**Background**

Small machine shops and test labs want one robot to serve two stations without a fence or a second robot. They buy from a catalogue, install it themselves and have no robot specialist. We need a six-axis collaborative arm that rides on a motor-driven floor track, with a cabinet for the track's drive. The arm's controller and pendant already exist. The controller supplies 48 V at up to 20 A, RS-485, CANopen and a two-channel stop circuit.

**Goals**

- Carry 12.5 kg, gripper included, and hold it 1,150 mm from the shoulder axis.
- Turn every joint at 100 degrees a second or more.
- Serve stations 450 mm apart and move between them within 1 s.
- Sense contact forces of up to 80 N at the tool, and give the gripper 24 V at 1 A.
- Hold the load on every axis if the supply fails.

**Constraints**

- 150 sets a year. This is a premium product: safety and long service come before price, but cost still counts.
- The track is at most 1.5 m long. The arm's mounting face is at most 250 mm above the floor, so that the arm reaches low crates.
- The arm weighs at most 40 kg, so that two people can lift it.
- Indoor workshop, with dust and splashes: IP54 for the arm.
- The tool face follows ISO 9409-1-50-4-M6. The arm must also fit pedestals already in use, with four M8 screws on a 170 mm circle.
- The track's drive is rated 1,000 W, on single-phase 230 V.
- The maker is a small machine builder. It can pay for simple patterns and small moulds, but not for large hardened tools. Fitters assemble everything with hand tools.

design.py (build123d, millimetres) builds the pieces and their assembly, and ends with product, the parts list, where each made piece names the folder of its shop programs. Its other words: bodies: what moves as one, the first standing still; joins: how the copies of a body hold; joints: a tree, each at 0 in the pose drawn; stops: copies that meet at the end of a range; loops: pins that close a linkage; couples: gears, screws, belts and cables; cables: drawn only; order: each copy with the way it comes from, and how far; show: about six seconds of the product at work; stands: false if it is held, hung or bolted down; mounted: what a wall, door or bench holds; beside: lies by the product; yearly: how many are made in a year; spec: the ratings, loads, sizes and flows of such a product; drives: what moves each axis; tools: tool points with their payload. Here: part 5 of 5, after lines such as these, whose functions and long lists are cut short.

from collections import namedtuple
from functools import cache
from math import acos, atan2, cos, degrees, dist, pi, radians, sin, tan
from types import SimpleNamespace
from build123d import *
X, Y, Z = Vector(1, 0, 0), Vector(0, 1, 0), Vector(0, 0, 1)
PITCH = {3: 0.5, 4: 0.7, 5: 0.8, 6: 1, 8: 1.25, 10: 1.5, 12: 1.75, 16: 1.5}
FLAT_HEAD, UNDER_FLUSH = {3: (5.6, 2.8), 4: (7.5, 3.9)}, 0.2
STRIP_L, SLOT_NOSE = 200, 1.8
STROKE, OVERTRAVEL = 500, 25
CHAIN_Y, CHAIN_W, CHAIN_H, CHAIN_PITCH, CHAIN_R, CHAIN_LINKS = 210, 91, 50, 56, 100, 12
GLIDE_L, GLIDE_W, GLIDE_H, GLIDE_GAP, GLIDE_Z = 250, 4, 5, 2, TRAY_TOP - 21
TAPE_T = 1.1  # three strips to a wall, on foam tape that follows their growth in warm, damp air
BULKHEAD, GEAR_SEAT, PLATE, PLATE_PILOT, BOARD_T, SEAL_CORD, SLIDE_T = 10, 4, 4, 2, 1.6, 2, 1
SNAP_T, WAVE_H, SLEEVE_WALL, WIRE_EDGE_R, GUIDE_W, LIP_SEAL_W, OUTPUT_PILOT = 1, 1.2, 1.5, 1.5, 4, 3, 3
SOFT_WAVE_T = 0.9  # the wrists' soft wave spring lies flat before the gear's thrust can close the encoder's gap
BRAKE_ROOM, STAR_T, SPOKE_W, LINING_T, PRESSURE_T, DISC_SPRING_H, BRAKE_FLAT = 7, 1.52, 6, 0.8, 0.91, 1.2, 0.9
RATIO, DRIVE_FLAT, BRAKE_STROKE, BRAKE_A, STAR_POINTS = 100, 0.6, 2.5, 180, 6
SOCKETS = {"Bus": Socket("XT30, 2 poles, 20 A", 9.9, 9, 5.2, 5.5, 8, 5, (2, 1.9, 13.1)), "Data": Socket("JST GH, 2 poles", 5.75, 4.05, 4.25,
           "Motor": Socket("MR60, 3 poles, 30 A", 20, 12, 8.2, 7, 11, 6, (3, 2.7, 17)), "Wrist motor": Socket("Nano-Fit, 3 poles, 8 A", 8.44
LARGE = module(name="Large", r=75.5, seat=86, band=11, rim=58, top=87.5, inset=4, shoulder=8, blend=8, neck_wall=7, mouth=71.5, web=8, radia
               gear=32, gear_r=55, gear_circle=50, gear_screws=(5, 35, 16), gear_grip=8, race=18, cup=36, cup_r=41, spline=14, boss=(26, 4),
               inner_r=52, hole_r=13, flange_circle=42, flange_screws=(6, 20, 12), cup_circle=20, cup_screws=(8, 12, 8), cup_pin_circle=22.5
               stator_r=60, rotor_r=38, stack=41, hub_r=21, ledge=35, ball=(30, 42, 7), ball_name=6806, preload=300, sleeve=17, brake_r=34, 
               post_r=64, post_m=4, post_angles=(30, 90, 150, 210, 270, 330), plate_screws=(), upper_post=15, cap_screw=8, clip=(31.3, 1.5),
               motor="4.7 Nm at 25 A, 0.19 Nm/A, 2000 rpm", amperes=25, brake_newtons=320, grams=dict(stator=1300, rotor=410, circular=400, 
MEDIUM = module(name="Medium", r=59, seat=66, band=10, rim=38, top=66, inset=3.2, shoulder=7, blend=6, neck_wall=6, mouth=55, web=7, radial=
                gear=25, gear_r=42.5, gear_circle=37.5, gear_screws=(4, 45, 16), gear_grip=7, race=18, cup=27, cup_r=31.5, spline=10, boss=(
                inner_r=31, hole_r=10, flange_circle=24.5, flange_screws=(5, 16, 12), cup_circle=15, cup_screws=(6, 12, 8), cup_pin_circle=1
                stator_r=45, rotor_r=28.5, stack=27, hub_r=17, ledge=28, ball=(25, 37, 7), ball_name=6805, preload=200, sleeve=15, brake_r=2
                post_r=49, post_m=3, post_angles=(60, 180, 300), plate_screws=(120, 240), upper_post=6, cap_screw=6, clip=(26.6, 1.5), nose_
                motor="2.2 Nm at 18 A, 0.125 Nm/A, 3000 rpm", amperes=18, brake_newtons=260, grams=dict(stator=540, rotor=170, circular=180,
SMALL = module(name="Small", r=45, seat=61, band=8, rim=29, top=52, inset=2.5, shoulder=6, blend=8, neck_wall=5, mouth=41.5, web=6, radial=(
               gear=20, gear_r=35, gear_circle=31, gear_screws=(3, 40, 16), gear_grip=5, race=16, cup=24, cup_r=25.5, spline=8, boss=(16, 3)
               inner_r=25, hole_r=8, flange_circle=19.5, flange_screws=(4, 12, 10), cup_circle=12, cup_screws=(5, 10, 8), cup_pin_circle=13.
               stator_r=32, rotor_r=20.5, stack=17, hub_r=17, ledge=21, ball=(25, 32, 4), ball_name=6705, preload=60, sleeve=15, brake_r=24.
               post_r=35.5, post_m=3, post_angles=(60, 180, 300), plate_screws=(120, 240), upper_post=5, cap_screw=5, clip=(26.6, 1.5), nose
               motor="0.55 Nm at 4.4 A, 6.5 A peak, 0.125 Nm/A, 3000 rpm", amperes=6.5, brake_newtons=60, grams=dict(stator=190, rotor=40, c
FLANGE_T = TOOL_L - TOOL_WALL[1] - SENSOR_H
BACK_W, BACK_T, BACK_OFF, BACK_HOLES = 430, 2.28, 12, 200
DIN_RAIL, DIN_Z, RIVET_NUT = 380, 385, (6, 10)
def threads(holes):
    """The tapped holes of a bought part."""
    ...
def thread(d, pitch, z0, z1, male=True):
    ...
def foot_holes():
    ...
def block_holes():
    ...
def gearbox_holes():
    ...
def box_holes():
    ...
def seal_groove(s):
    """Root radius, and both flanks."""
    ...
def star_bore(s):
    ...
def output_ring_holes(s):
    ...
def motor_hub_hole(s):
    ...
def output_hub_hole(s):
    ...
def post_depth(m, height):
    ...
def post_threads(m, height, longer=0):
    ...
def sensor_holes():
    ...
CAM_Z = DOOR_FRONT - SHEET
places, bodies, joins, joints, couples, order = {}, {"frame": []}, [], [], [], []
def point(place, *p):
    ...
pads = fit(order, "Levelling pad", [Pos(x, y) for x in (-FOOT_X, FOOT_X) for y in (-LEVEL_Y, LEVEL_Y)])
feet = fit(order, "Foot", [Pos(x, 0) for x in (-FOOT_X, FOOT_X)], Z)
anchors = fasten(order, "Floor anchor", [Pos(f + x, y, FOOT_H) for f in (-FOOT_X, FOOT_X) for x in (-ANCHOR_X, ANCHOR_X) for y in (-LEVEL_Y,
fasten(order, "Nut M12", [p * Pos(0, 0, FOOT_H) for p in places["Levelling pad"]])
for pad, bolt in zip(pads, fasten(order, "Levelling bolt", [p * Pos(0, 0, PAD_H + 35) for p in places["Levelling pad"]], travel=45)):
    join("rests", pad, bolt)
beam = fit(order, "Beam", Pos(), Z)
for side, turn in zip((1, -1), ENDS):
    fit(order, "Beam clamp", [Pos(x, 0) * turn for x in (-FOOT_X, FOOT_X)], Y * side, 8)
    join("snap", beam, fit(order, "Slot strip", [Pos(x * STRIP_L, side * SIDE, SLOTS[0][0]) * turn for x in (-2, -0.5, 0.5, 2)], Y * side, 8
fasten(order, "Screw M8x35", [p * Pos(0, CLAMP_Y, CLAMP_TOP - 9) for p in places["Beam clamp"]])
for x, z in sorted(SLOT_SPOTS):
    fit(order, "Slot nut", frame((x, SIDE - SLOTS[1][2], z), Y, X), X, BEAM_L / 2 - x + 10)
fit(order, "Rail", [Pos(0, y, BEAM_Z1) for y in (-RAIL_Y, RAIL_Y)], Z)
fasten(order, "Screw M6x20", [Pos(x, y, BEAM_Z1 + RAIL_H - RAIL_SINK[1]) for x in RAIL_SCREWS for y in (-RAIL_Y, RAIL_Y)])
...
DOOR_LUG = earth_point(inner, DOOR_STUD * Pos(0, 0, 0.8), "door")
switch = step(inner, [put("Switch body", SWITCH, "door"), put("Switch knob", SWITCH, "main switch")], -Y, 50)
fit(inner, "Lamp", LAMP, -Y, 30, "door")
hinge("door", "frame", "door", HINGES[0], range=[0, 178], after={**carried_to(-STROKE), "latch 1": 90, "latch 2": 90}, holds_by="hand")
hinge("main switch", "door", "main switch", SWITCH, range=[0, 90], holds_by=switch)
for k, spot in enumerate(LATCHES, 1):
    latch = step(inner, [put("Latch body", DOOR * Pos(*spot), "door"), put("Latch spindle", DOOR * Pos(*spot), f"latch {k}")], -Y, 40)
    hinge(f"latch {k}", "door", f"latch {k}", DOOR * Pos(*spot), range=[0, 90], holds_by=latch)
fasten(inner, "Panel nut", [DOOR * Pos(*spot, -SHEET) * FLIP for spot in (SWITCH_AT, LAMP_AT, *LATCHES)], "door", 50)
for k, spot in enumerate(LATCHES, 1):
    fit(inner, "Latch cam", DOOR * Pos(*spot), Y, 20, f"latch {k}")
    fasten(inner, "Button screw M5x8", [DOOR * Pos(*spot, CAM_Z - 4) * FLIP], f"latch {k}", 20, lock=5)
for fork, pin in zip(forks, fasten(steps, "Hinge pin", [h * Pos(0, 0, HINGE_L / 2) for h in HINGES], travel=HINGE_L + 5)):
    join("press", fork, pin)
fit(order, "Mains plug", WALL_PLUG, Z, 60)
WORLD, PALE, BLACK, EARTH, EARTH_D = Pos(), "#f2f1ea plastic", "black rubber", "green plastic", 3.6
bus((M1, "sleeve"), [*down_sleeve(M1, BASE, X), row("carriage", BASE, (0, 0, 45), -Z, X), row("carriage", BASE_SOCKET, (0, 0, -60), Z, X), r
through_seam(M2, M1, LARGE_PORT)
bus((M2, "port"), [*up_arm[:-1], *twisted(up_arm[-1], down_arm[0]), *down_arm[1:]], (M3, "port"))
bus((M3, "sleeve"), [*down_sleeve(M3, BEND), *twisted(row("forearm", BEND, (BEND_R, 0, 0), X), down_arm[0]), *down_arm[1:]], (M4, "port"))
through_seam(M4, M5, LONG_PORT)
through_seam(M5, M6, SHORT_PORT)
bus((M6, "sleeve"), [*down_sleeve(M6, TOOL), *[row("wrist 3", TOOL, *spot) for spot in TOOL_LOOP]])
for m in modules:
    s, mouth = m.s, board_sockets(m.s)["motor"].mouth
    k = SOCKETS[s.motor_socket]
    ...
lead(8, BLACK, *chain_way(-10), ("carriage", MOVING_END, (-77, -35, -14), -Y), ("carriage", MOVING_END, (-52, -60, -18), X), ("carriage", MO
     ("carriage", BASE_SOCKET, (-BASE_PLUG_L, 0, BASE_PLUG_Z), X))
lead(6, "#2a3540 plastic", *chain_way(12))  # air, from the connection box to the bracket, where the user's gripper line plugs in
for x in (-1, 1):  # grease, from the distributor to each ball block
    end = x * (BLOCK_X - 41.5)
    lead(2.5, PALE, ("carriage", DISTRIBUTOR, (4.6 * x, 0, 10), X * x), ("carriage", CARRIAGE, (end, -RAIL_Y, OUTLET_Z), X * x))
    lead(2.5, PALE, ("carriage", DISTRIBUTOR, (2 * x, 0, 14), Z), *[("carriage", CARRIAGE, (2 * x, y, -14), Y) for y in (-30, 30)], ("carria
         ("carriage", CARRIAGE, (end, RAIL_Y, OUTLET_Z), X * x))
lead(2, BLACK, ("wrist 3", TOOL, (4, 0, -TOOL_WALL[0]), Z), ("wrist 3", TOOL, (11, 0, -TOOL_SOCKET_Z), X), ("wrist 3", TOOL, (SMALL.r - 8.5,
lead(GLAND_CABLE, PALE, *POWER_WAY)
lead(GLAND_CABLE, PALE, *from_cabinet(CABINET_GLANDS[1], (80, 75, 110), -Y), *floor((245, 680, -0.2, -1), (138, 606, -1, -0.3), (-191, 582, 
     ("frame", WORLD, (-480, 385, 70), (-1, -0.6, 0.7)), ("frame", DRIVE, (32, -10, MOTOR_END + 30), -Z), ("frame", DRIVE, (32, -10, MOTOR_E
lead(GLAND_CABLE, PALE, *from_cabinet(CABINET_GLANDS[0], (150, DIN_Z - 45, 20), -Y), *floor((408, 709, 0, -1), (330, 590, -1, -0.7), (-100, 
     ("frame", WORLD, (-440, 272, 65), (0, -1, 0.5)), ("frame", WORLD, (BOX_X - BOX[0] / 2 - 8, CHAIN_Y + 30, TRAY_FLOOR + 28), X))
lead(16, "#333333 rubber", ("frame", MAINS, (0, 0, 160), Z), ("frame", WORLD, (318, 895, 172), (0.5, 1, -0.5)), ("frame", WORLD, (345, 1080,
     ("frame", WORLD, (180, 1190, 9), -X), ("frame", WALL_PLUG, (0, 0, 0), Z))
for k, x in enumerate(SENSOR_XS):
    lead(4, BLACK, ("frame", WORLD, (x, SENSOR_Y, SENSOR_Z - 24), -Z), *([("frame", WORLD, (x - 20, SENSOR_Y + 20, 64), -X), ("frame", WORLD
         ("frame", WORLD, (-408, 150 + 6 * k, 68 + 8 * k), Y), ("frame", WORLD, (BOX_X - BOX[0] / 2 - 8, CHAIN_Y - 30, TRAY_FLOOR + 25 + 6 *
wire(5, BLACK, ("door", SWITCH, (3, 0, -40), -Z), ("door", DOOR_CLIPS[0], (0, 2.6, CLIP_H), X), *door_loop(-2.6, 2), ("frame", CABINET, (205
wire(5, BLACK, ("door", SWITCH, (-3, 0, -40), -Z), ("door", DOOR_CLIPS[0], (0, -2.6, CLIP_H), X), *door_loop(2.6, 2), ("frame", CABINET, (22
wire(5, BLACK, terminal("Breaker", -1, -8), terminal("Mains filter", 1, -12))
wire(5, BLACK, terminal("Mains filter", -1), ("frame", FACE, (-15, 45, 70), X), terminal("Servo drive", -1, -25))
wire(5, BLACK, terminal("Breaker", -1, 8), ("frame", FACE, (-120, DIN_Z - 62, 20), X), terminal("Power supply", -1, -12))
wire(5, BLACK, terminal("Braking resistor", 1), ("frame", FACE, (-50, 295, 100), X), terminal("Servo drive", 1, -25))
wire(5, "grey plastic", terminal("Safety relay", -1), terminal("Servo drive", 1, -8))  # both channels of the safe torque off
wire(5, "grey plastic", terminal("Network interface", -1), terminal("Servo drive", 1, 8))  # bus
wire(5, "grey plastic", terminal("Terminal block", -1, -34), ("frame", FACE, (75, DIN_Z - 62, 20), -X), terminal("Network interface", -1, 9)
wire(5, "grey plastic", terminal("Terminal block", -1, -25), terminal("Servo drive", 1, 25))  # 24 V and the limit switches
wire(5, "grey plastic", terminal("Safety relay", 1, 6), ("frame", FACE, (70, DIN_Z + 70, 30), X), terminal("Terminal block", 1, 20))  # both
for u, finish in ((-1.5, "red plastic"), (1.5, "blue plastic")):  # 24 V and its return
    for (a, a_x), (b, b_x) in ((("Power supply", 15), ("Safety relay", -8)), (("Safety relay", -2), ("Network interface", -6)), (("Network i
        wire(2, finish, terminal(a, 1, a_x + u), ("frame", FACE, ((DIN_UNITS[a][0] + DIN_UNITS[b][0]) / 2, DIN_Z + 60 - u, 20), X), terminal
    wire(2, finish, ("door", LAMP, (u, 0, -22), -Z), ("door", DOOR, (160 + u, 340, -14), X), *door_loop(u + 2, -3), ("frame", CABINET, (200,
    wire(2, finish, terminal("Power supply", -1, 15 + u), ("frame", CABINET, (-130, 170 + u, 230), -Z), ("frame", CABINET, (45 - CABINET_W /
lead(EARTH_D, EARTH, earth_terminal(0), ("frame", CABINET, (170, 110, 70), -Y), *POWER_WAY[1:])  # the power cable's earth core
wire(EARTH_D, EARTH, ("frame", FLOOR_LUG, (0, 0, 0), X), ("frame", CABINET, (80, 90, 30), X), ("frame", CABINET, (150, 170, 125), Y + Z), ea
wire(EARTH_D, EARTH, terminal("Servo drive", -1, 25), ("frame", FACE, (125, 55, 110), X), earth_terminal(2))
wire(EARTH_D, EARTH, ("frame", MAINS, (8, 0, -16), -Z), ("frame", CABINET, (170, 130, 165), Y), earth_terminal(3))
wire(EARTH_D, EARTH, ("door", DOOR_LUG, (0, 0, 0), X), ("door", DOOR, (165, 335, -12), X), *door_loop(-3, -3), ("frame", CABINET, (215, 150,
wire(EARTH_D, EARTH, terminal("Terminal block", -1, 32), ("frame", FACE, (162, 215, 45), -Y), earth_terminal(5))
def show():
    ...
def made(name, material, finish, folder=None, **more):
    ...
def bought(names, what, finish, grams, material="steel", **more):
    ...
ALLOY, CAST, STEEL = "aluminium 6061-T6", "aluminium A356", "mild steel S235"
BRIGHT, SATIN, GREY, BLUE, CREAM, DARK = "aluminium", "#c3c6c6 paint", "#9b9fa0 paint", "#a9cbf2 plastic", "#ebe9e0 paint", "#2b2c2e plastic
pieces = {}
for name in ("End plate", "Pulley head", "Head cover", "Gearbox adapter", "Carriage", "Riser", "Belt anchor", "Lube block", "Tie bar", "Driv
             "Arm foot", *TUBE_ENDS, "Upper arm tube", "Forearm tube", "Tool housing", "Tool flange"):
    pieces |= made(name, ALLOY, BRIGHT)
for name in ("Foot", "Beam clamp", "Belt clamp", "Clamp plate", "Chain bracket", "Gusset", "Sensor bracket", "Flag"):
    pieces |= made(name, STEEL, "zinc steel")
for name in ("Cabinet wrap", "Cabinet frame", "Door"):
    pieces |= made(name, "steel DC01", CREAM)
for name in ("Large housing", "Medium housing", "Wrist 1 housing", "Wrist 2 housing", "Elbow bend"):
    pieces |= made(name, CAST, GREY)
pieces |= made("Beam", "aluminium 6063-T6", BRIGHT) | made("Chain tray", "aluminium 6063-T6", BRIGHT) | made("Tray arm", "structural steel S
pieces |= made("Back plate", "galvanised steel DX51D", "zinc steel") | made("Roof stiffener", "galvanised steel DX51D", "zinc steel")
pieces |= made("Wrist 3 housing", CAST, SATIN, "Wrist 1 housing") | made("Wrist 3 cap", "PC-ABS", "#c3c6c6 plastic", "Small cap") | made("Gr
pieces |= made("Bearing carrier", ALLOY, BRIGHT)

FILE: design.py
for s in (LARGE, MEDIUM, SMALL):
    n, g, size = s.name, s.grams, "{}x{}x{}".format(*s.ball)
    pieces |= made(f"{n} cap", "PC-ABS", BLUE) | made(f"{n} gasket", "foam", "#9b9fa0 rubber") | made(f"{n} band", "rubber NBR", BLACK) | made(f"{n} drive board", "FR4", "green plastic")
    pieces |= made(f"{n} output flange", ALLOY, BRIGHT) | made(f"{n} mounting plate", ALLOY, BRIGHT) | made(f"{n} wire sleeve", "alloy steel 42CrMo4", "steel")
    pieces |= made(f"{n} motor shaft", "alloy steel 42CrMo4", "steel") | made(f"{n} brake star", "stainless steel 304", "steel") | made(sized(s, "Pressure ring"), "stainless steel 304", "steel")
    pieces |= bought([f"{n} stator", f"{n} rotor"], f"frameless brushless motor {2 * s.stator_r:g} mm, 48 V, {s.motor}", "copper", [g["stator"], g["rotor"]])
    pieces |= bought([f"{n} circular spline", f"{n} flexspline", f"{n} wave generator"], f"high-torque strain wave reducer size {s.gear}, {RATIO}:1, cup type", "steel", [g["circular"], g["flex"], g["wave"]])
    pieces |= bought([f"{n} output race", f"{n} output ring"], f"sealed crossed-roller bearing for gear size {s.gear}, roller circle {2 * s.inner_r}, preloaded, for a tilt of {s.tilt_nm} Nm", "steel", [g["outer"], g["inner"]])
    pieces[f"{n} output ring"]["threads"] = threads(output_ring_holes(s))
    pieces |= bought([f"{n} bearing outer ring", f"{n} bearing inner ring"], f"sealed ball bearing {s.ball_name}, {size}", "steel", [s.ball[1] * s.ball_w / 20, s.ball[0] * s.ball_w / 20])
    pieces |= bought([sized(s, "Guide bearing outer ring"), sized(s, "Guide bearing inner ring")], "sealed ball bearing {}, {}x{}x{}".format({15: 6702, 17: 6703}[s.sleeve], *s.guide), "steel", [2.2, 1.6])
    pieces |= bought(sized(s, "Shaft seal"), "shaft seal {}x{}x{}".format(*s.guide[:2], LIP_SEAL_W), "black rubber", 1, "rubber FKM")
    pieces |= bought(sized(s, "Brake lining"), f"friction washer {2 * s.hub_r + 4} x {star_bore(s):g} x {LINING_T}, dry, coefficient 0.35", "#5a4632 plastic", 1, "phenolic laminate")
    pieces |= bought(f"{n} disc spring", f"disc spring washer for a {s.ball[0] + 3} mm shaft, {s.brake_newtons} N as fitted", "steel", 3, "spring steel", flexible=True)
    pieces |= bought(f"{n} wave spring", f"wave spring washer for a {s.ball[1]} mm bearing seat, {s.preload} N as fitted" + f", {SOFT_WAVE_T} thick" * (s is SMALL), "steel", 1, "spring steel", flexible=True)
    pieces |= bought(f"{n} snap ring", f"snap ring without lugs for a {s.ball[1]} mm bore, {SNAP_T} thick", "blackened steel", 2, "spring steel", flexible=True)
    pieces |= bought(f"Sealing screw M{s.post_m}x{s.cap_screw}", f"socket cap screw M{s.post_m} x {s.cap_screw} with an O-ring under its head", "steel", 1, threads=[thread(s.post_m, PITCH[s.post_m], 0, -s.cap_screw)])
    m, length, _ = s.radial
    pieces |= bought(f"Countersunk screw M{m}x{length}", f"countersunk Torx screw DIN 965 M{m} x {length}, 10.9", "blackened steel", m * m / 14, threads=[thread(m, PITCH[m], (m - FLAT_HEAD[m][0]) / 2, -length)])
    pieces |= bought(f"{n} circlip", f"circlip DIN 471, {s.ball[0] + 3} x {s.clip[1]}", "blackened steel", 2, "spring steel", flexible=True)
    pieces |= bought(sized(s, "Nose circlip"), f"circlip DIN 471, {s.ball[0] - 2} x {s.nose_clip[1]}", "blackened steel", 2, "spring steel", flexible=True)
    pieces |= bought(f"{n} motor encoder ring", f"magnetic encoder ring on a hub, bore {s.ball[0]}", "blackened steel", 11, "aluminium", threads=threads([motor_hub_hole(s)]))
    pieces |= bought(f"{n} output encoder ring", f"absolute magnetic encoder ring on a hub, bore {s.sleeve}", "blackened steel", 6, "aluminium", threads=threads([output_hub_hole(s)]))
    pieces |= {f"{n} seal ring": dict(bought=f"ORING {2 * seal_groove(s)[0]:g}x{SEAL_CORD}", material="rubber NBR")}
    pieces |= bought(f"{n} slide ring", f"slide ring of a rotary seal for a {2 * s.mouth:g} mm bore", DARK, s.mouth / 30, "PTFE", flexible=True)
    for name, height, longer in (("Long post", s.post, 2), ("Post", s.post, 0), ("Post", s.upper_post, 0)):
        if (name := f"{name} M{s.post_m}x{height}") in places:
            pieces |= bought(name, f"hexagon spacer M{s.post_m} x {height}, stud {2 * s.post_m + longer}, thread {post_depth(s.post_m, height):g} deep", "brass", height / 4, "brass", threads=post_threads(s.post_m, height, longer))
for kind, k in SOCKETS.items():
    finish, grams = "yellow plastic" if kind in ("Bus", "Motor") else "white plastic", round(k.width * k.length * k.height / 400, 1)
    pieces |= bought(f"{kind} socket", f"right-angle board socket {k.what}", finish, grams, "PA6") | bought(f"{kind} plug", f"keyed plug {k.what}", finish, grams, "PA6")
STANDARDS = {"Screw": "ISO4762", "Button screw": "ISO7380", "Set screw": "ISO4026", "Dowel": "ISO2338", "Nut": "ISO4032", "Stud": "STUD"}
for name in places:
    kind, _, size = name.rpartition(" ")
    if kind in STANDARDS:
        pieces[name] = dict(bought=f"{STANDARDS[kind]} {size}")
pieces |= {"Levelling bolt": dict(bought="ISO4017 M12x35"), "Gland": dict(bought="GLAND M16"), "Standoff": dict(bought=f"STANDOFF M5x{BACK_OFF}")}
for entry in (
        bought("Rail", "profile rail size 25, hardened and ground, 1000 long", "steel", 2700),
        bought("Ball block", "recirculating ball block size 25, preloaded, sealed", "steel", 400, threads=threads(block_holes())),
        bought(["Pulley bearing outer ring", "Pulley bearing inner ring"], "sealed ball bearing 6011, 55x90x18", "steel", [240, 150]),
        bought("Belt", "timing belt 50 AT10, polyurethane with steel cords", "#34383b plastic", 760, "TPU"),
        bought(["Gearbox case", "Gearbox output", "Gearbox input"], f"low-backlash planetary gearbox size 104, {GEAR_RATIO}:1", "#a6a9aa paint", [4200, 450, 480]),
        bought(["Track motor", "Track rotor"], "servo motor 230 V 1 kW, 3.2 Nm at 3000 rpm, 3500 rpm at most, with 24 V brake and multi-turn encoder", "#2b2c2e paint", [3700, 900]),
        bought("Shrink collar", "shrink disc for a 36 mm hub, tightened by one radial screw", "blackened steel", 380),
        bought("Buffer", "elastomer profile buffer 20 x 20, stroke 10, 15 J, with M5 stud", BLACK, 7, "TPE", threads=[thread(5, 0.8, 0, -8)]),
        bought("Lubricator", "grease cartridge 10 ml, M6", DARK, 20, "PA6", threads=[thread(6, 1, 0, -6)]),
        bought("Grease nipple", "grease nipple DIN 71412 M6", "zinc steel", 3, threads=[thread(6, 1, 0, -5)]),
        bought("Gallery plug", "screw plug M5 with a sealing collar", "blackened steel", 1.6, threads=[thread(5, 0.8, 0, -5)]),
        bought("Distributor", "grease distributor M5, four outlets", "brass", 6, "brass", threads=[thread(5, 0.8, 0, -5)]),
        bought("Rivet nut", "knurled rivet nut M4", "zinc steel", 1, threads=[thread(4, 0.7, 0, -RIVET_NUT[1], False)]),
        bought("Floor anchor", "concrete screw anchor 10 x 90, pan head", "zinc steel", 26),
        bought("Levelling pad", "levelling pad 30 x 5", "zinc steel", 28),
        bought("Slot strip", "slot cover strip 8", "#3a3f44 plastic", 5, "PVC"),
        bought("Slot nut", "slot nut 6, M5", "zinc steel", 4, threads=[thread(5, 0.8, SLOT_NOSE, -4.5, False)]),
        bought("Chain link", "cable chain link 91 x 50, pitch 56, radius 100", DARK, 70, "PA6-GF30"),
        bought("Chain fixed end", "cable chain mounting link with pins", DARK, 55, "PA6-GF30"),
        bought("Chain moving end", "cable chain mounting link with eyes", DARK, 55, "PA6-GF30"),
        bought("Tie comb", "cable tie strip 78 x 12", DARK, 4, "PA6"),
        bought("Glide strip", f"glide strip {GLIDE_H} x {GLIDE_W}, {GLIDE_L} long", DARK, 5.7, "PA6"),
        bought("Foam tape", f"double-sided acrylic foam tape {GLIDE_H} x {TAPE_T}", DARK, 1, "foam"),
        bought("Connection box", "connection box with sockets for the arm's controller, signals and air, brass inserts", DARK, 160, "PA6", threads=threads(box_holes())),
        bought("Proximity switch", "inductive proximity switch M12, 24 V, 4 mm", "blackened steel", 25, "brass", threads=[thread(12, 1, 30, -16)]),
        bought("Switch nut", "thin nut M12 x 1", "steel", 4, "brass", threads=[thread(12, 1, 0, 4, False)]),
        bought(["Brake solenoid", "Brake pin"], "tubular solenoid 11 mm, 12 V 1.5 W, with a hardened, spring-loaded pin", "steel", [7, 2]),
        bought("Read head", "magnetic encoder read head, 3.3 V, SPI", DARK, 0.2, "PBT-GF30"),
        bought("Force sensor", "six-axis force sensor, reads 100 N and 10 Nm about its tare, bears 2000 N and 100 Nm; with tool board, 48 V to 24 V 1.5 A", BRIGHT, 110, "aluminium", threads=threads(sensor_holes())),
        bought("Tool socket", "panel socket M8, 8 pins, 24 V", "steel", 6, "brass", threads=[thread(8, 1.25, 0, -6)]),
        bought("Base socket", "panel socket M17, 2 poles of 20 A and a data pair, M16 thread", "steel", 25, "brass", threads=[thread(16, 1.5, 0, -10)]),
        bought("Base plug", "angled bayonet plug M17, 2 poles of 20 A and a data pair", DARK, 45, "PA6"),
        bought("Handle", "bridge handle 120, counterbored for M6", DARK, 70, "PA6-GF30"),
        bought("Eye bolt", "eye bolt DIN 580 M12", "zinc steel", 180, threads=[thread(12, 1.75, 0, -20)]),
        bought("Cabinet foot", "machine foot 40 with rubber sole, M8", BLACK, 45, "PA6", threads=[thread(8, 1.25, 0, 14)]),
        bought("Filter fan", "filter fan 150, 24 V 5 W", "#e6e4db plastic", 480, "ABS"),
        bought("Outlet filter", "outlet filter 150", "#e6e4db plastic", 170, "ABS"),
        bought(["Switch body", "Switch knob"], "main switch 230 V 16 A, two poles, lockable", DARK, [110, 30], "PA6"),
        bought("Lamp", "pilot lamp 22 mm, white LED, 24 V 0.5 W", "white plastic", 25, "PC", threads=[thread(22, 1.5, 0, -22)]),
        bought(["Latch body", "Latch spindle"], "quarter-turn latch", "#f1efe7 plastic", [25, 20], "PA6-GF30"),
        bought("Latch cam", "cam for a quarter-turn latch", "zinc steel", 25),
        bought("Panel nut", "panel nut M22 x 1.5", DARK, 3, "PA6", threads=[thread(22, 1.5, 0, 5, False)]),
        bought("Gland nut", "lock nut M16 x 1.5", DARK, 2, "PA6", threads=[thread(16, 1.5, 0, 5, False)]),
        bought("Inlet nut", "lock nut M32 x 1.5", DARK, 5, "PA6", threads=[thread(32, 1.5, 0, 6, False)]),
        bought("Hinge pin leaf", "weld-on hinge 50, forked leaf", CREAM, 30, STEEL),
        bought("Hinge eye leaf", "weld-on hinge 50, middle leaf", CREAM, 18, STEEL),
        bought("Hinge pin", "grooved pin with round head, 5 x 50", "steel", 8),
        bought("Cable clip", "self-adhesive cable clip for a 14 mm bundle", "white plastic", 2, "PA6"),
        bought("Door gasket", "self-adhesive foam gasket 8 x 3", "#55595c plastic", 8, "foam"),
        bought("Weld stud", "weld stud M5 x 12, for earth", "copper", 2, STEEL, threads=[thread(5, 0.8, 0.8, 12)]),
        bought("Lock washer", "serrated lock washer DIN 6798 for M5", "zinc steel", 0.2),
        bought("Lock washer M4", "serrated lock washer DIN 6798 for M4", "zinc steel", 0.15),
        bought("Lock washer M3", "serrated lock washer for an M3 socket head, 5.5 outside", "zinc steel", 0.05),
        bought("Lock washer M6", "serrated lock washer for an M6 socket head, 10 outside", "blackened steel", 0.25),
        bought("Lock washer M8", "serrated lock washer for an M8 socket head, 13 outside", "blackened steel", 0.5),
        bought("Earth lug", "ring lug for M5, for earth", "zinc steel", 1, "copper"),
        bought("Mains inlet", "appliance inlet IEC 60309, 230 V 16 A", "white plastic", 110, "PA6", threads=[thread(32, 1.5, 0, -16)]),
        bought("Mains connector", "connector IEC 60309, 230 V 16 A", "white plastic", 150, "PA6"),
        bought("Mains plug", "plug IEC 60309, 230 V 16 A", "white plastic", 130, "PA6"),
        bought("DIN rail", "top-hat rail EN 60715, 35 x 7.5", "zinc steel", 125),
        bought("Breaker", "circuit breaker 230 V 10 A, two poles", "light grey plastic", 240, "PA6"),
        bought("Power supply", "power supply 230 V to 24 V 5 A", BRIGHT, 600, "aluminium"),
        bought("Safety relay", "safety relay 24 V, two channels", "yellow plastic", 200, "PA6"),
        bought("Network interface", "fieldbus interface 24 V, CANopen", "dark grey plastic", 160, "PA6"),
        bought("Terminal block", "terminal strip, 16 ways, with an earth terminal on the rail", "grey plastic", 130, "PA6"),
        bought("Servo drive", "servo drive 230 V 1 kW, 6 A, 18 A peak, with safe torque off and brake output", DARK, 1900, "aluminium"),
        bought("Earth bar", "earth bar with six screw terminals for 4 mm2", "brass", 110, "brass"),
        bought("Mains filter", "mains filter 230 V 10 A", "zinc steel", 550),
        bought("Braking resistor", "braking resistor 50 ohm, with thermal cut-out", BRIGHT, 380, "aluminium")):
    pieces |= entry
for name, listed in (("Foot", threads(foot_holes())), ("Gearbox case", threads(gearbox_holes())), ("Brake solenoid", [thread(6, 1, 0, -PLATE - PLATE_PILOT)]), ("Switch body", [thread(22, 1.5, 0, -22)]),
                     ("Latch body", [thread(22, 1.5, 0, -14)]), ("Latch spindle", [thread(5, 0.8, CAM_Z - 3.8, CAM_Z + 6.2, False)])):
    pieces[name]["threads"] = listed

product = {
    "name": "Collaborative arm on a belt-driven track",
    "yearly": 150,
    "pieces": pieces,
    "bodies": bodies,
    "joins": joins,
    "joints": joints,
    "stops": [{"joint": "track", "at": -STROKE - OVERTRAVEL, "between": ["Carriage-1", "Buffer-1"]}, {"joint": "track", "at": OVERTRAVEL, "between": ["Carriage-1", "Buffer-3"]}],
    "loops": [{"between": [f"chain {CHAIN_LINKS}", "carriage"], "at": tuple(MOVING_END.position), "axis": tuple(Y)}],
    "couples": couples,
    # 3.2 Nm, 9.6 at peak, through 10:1 at 90%, at a radius of 43 mm
    "drives": [dict(joint="track", by=["Track motor-1", "Track rotor-1"], rated=650, peak=1900, speed=1500, brake=True), *drives],
    "tools": [{"on": "Tool flange-1", "at": tuple(point(FLANGE, 0, 0, FLANGE_T)), "payload_kg": 12.5}],
    "cables": cables,
    "order": order,
    "show": show(),
    "stands": False,
    "mounted": [*feet, *anchors],
    "beside": [*cabinet_feet, "Mains plug-1"],
    "spec": {"grams": 128000, "volts": 230, "watts": 1000, "mates": [["Tool flange-1", "PCD 50"], ["Arm foot-1", "PCD 170"]]},
}
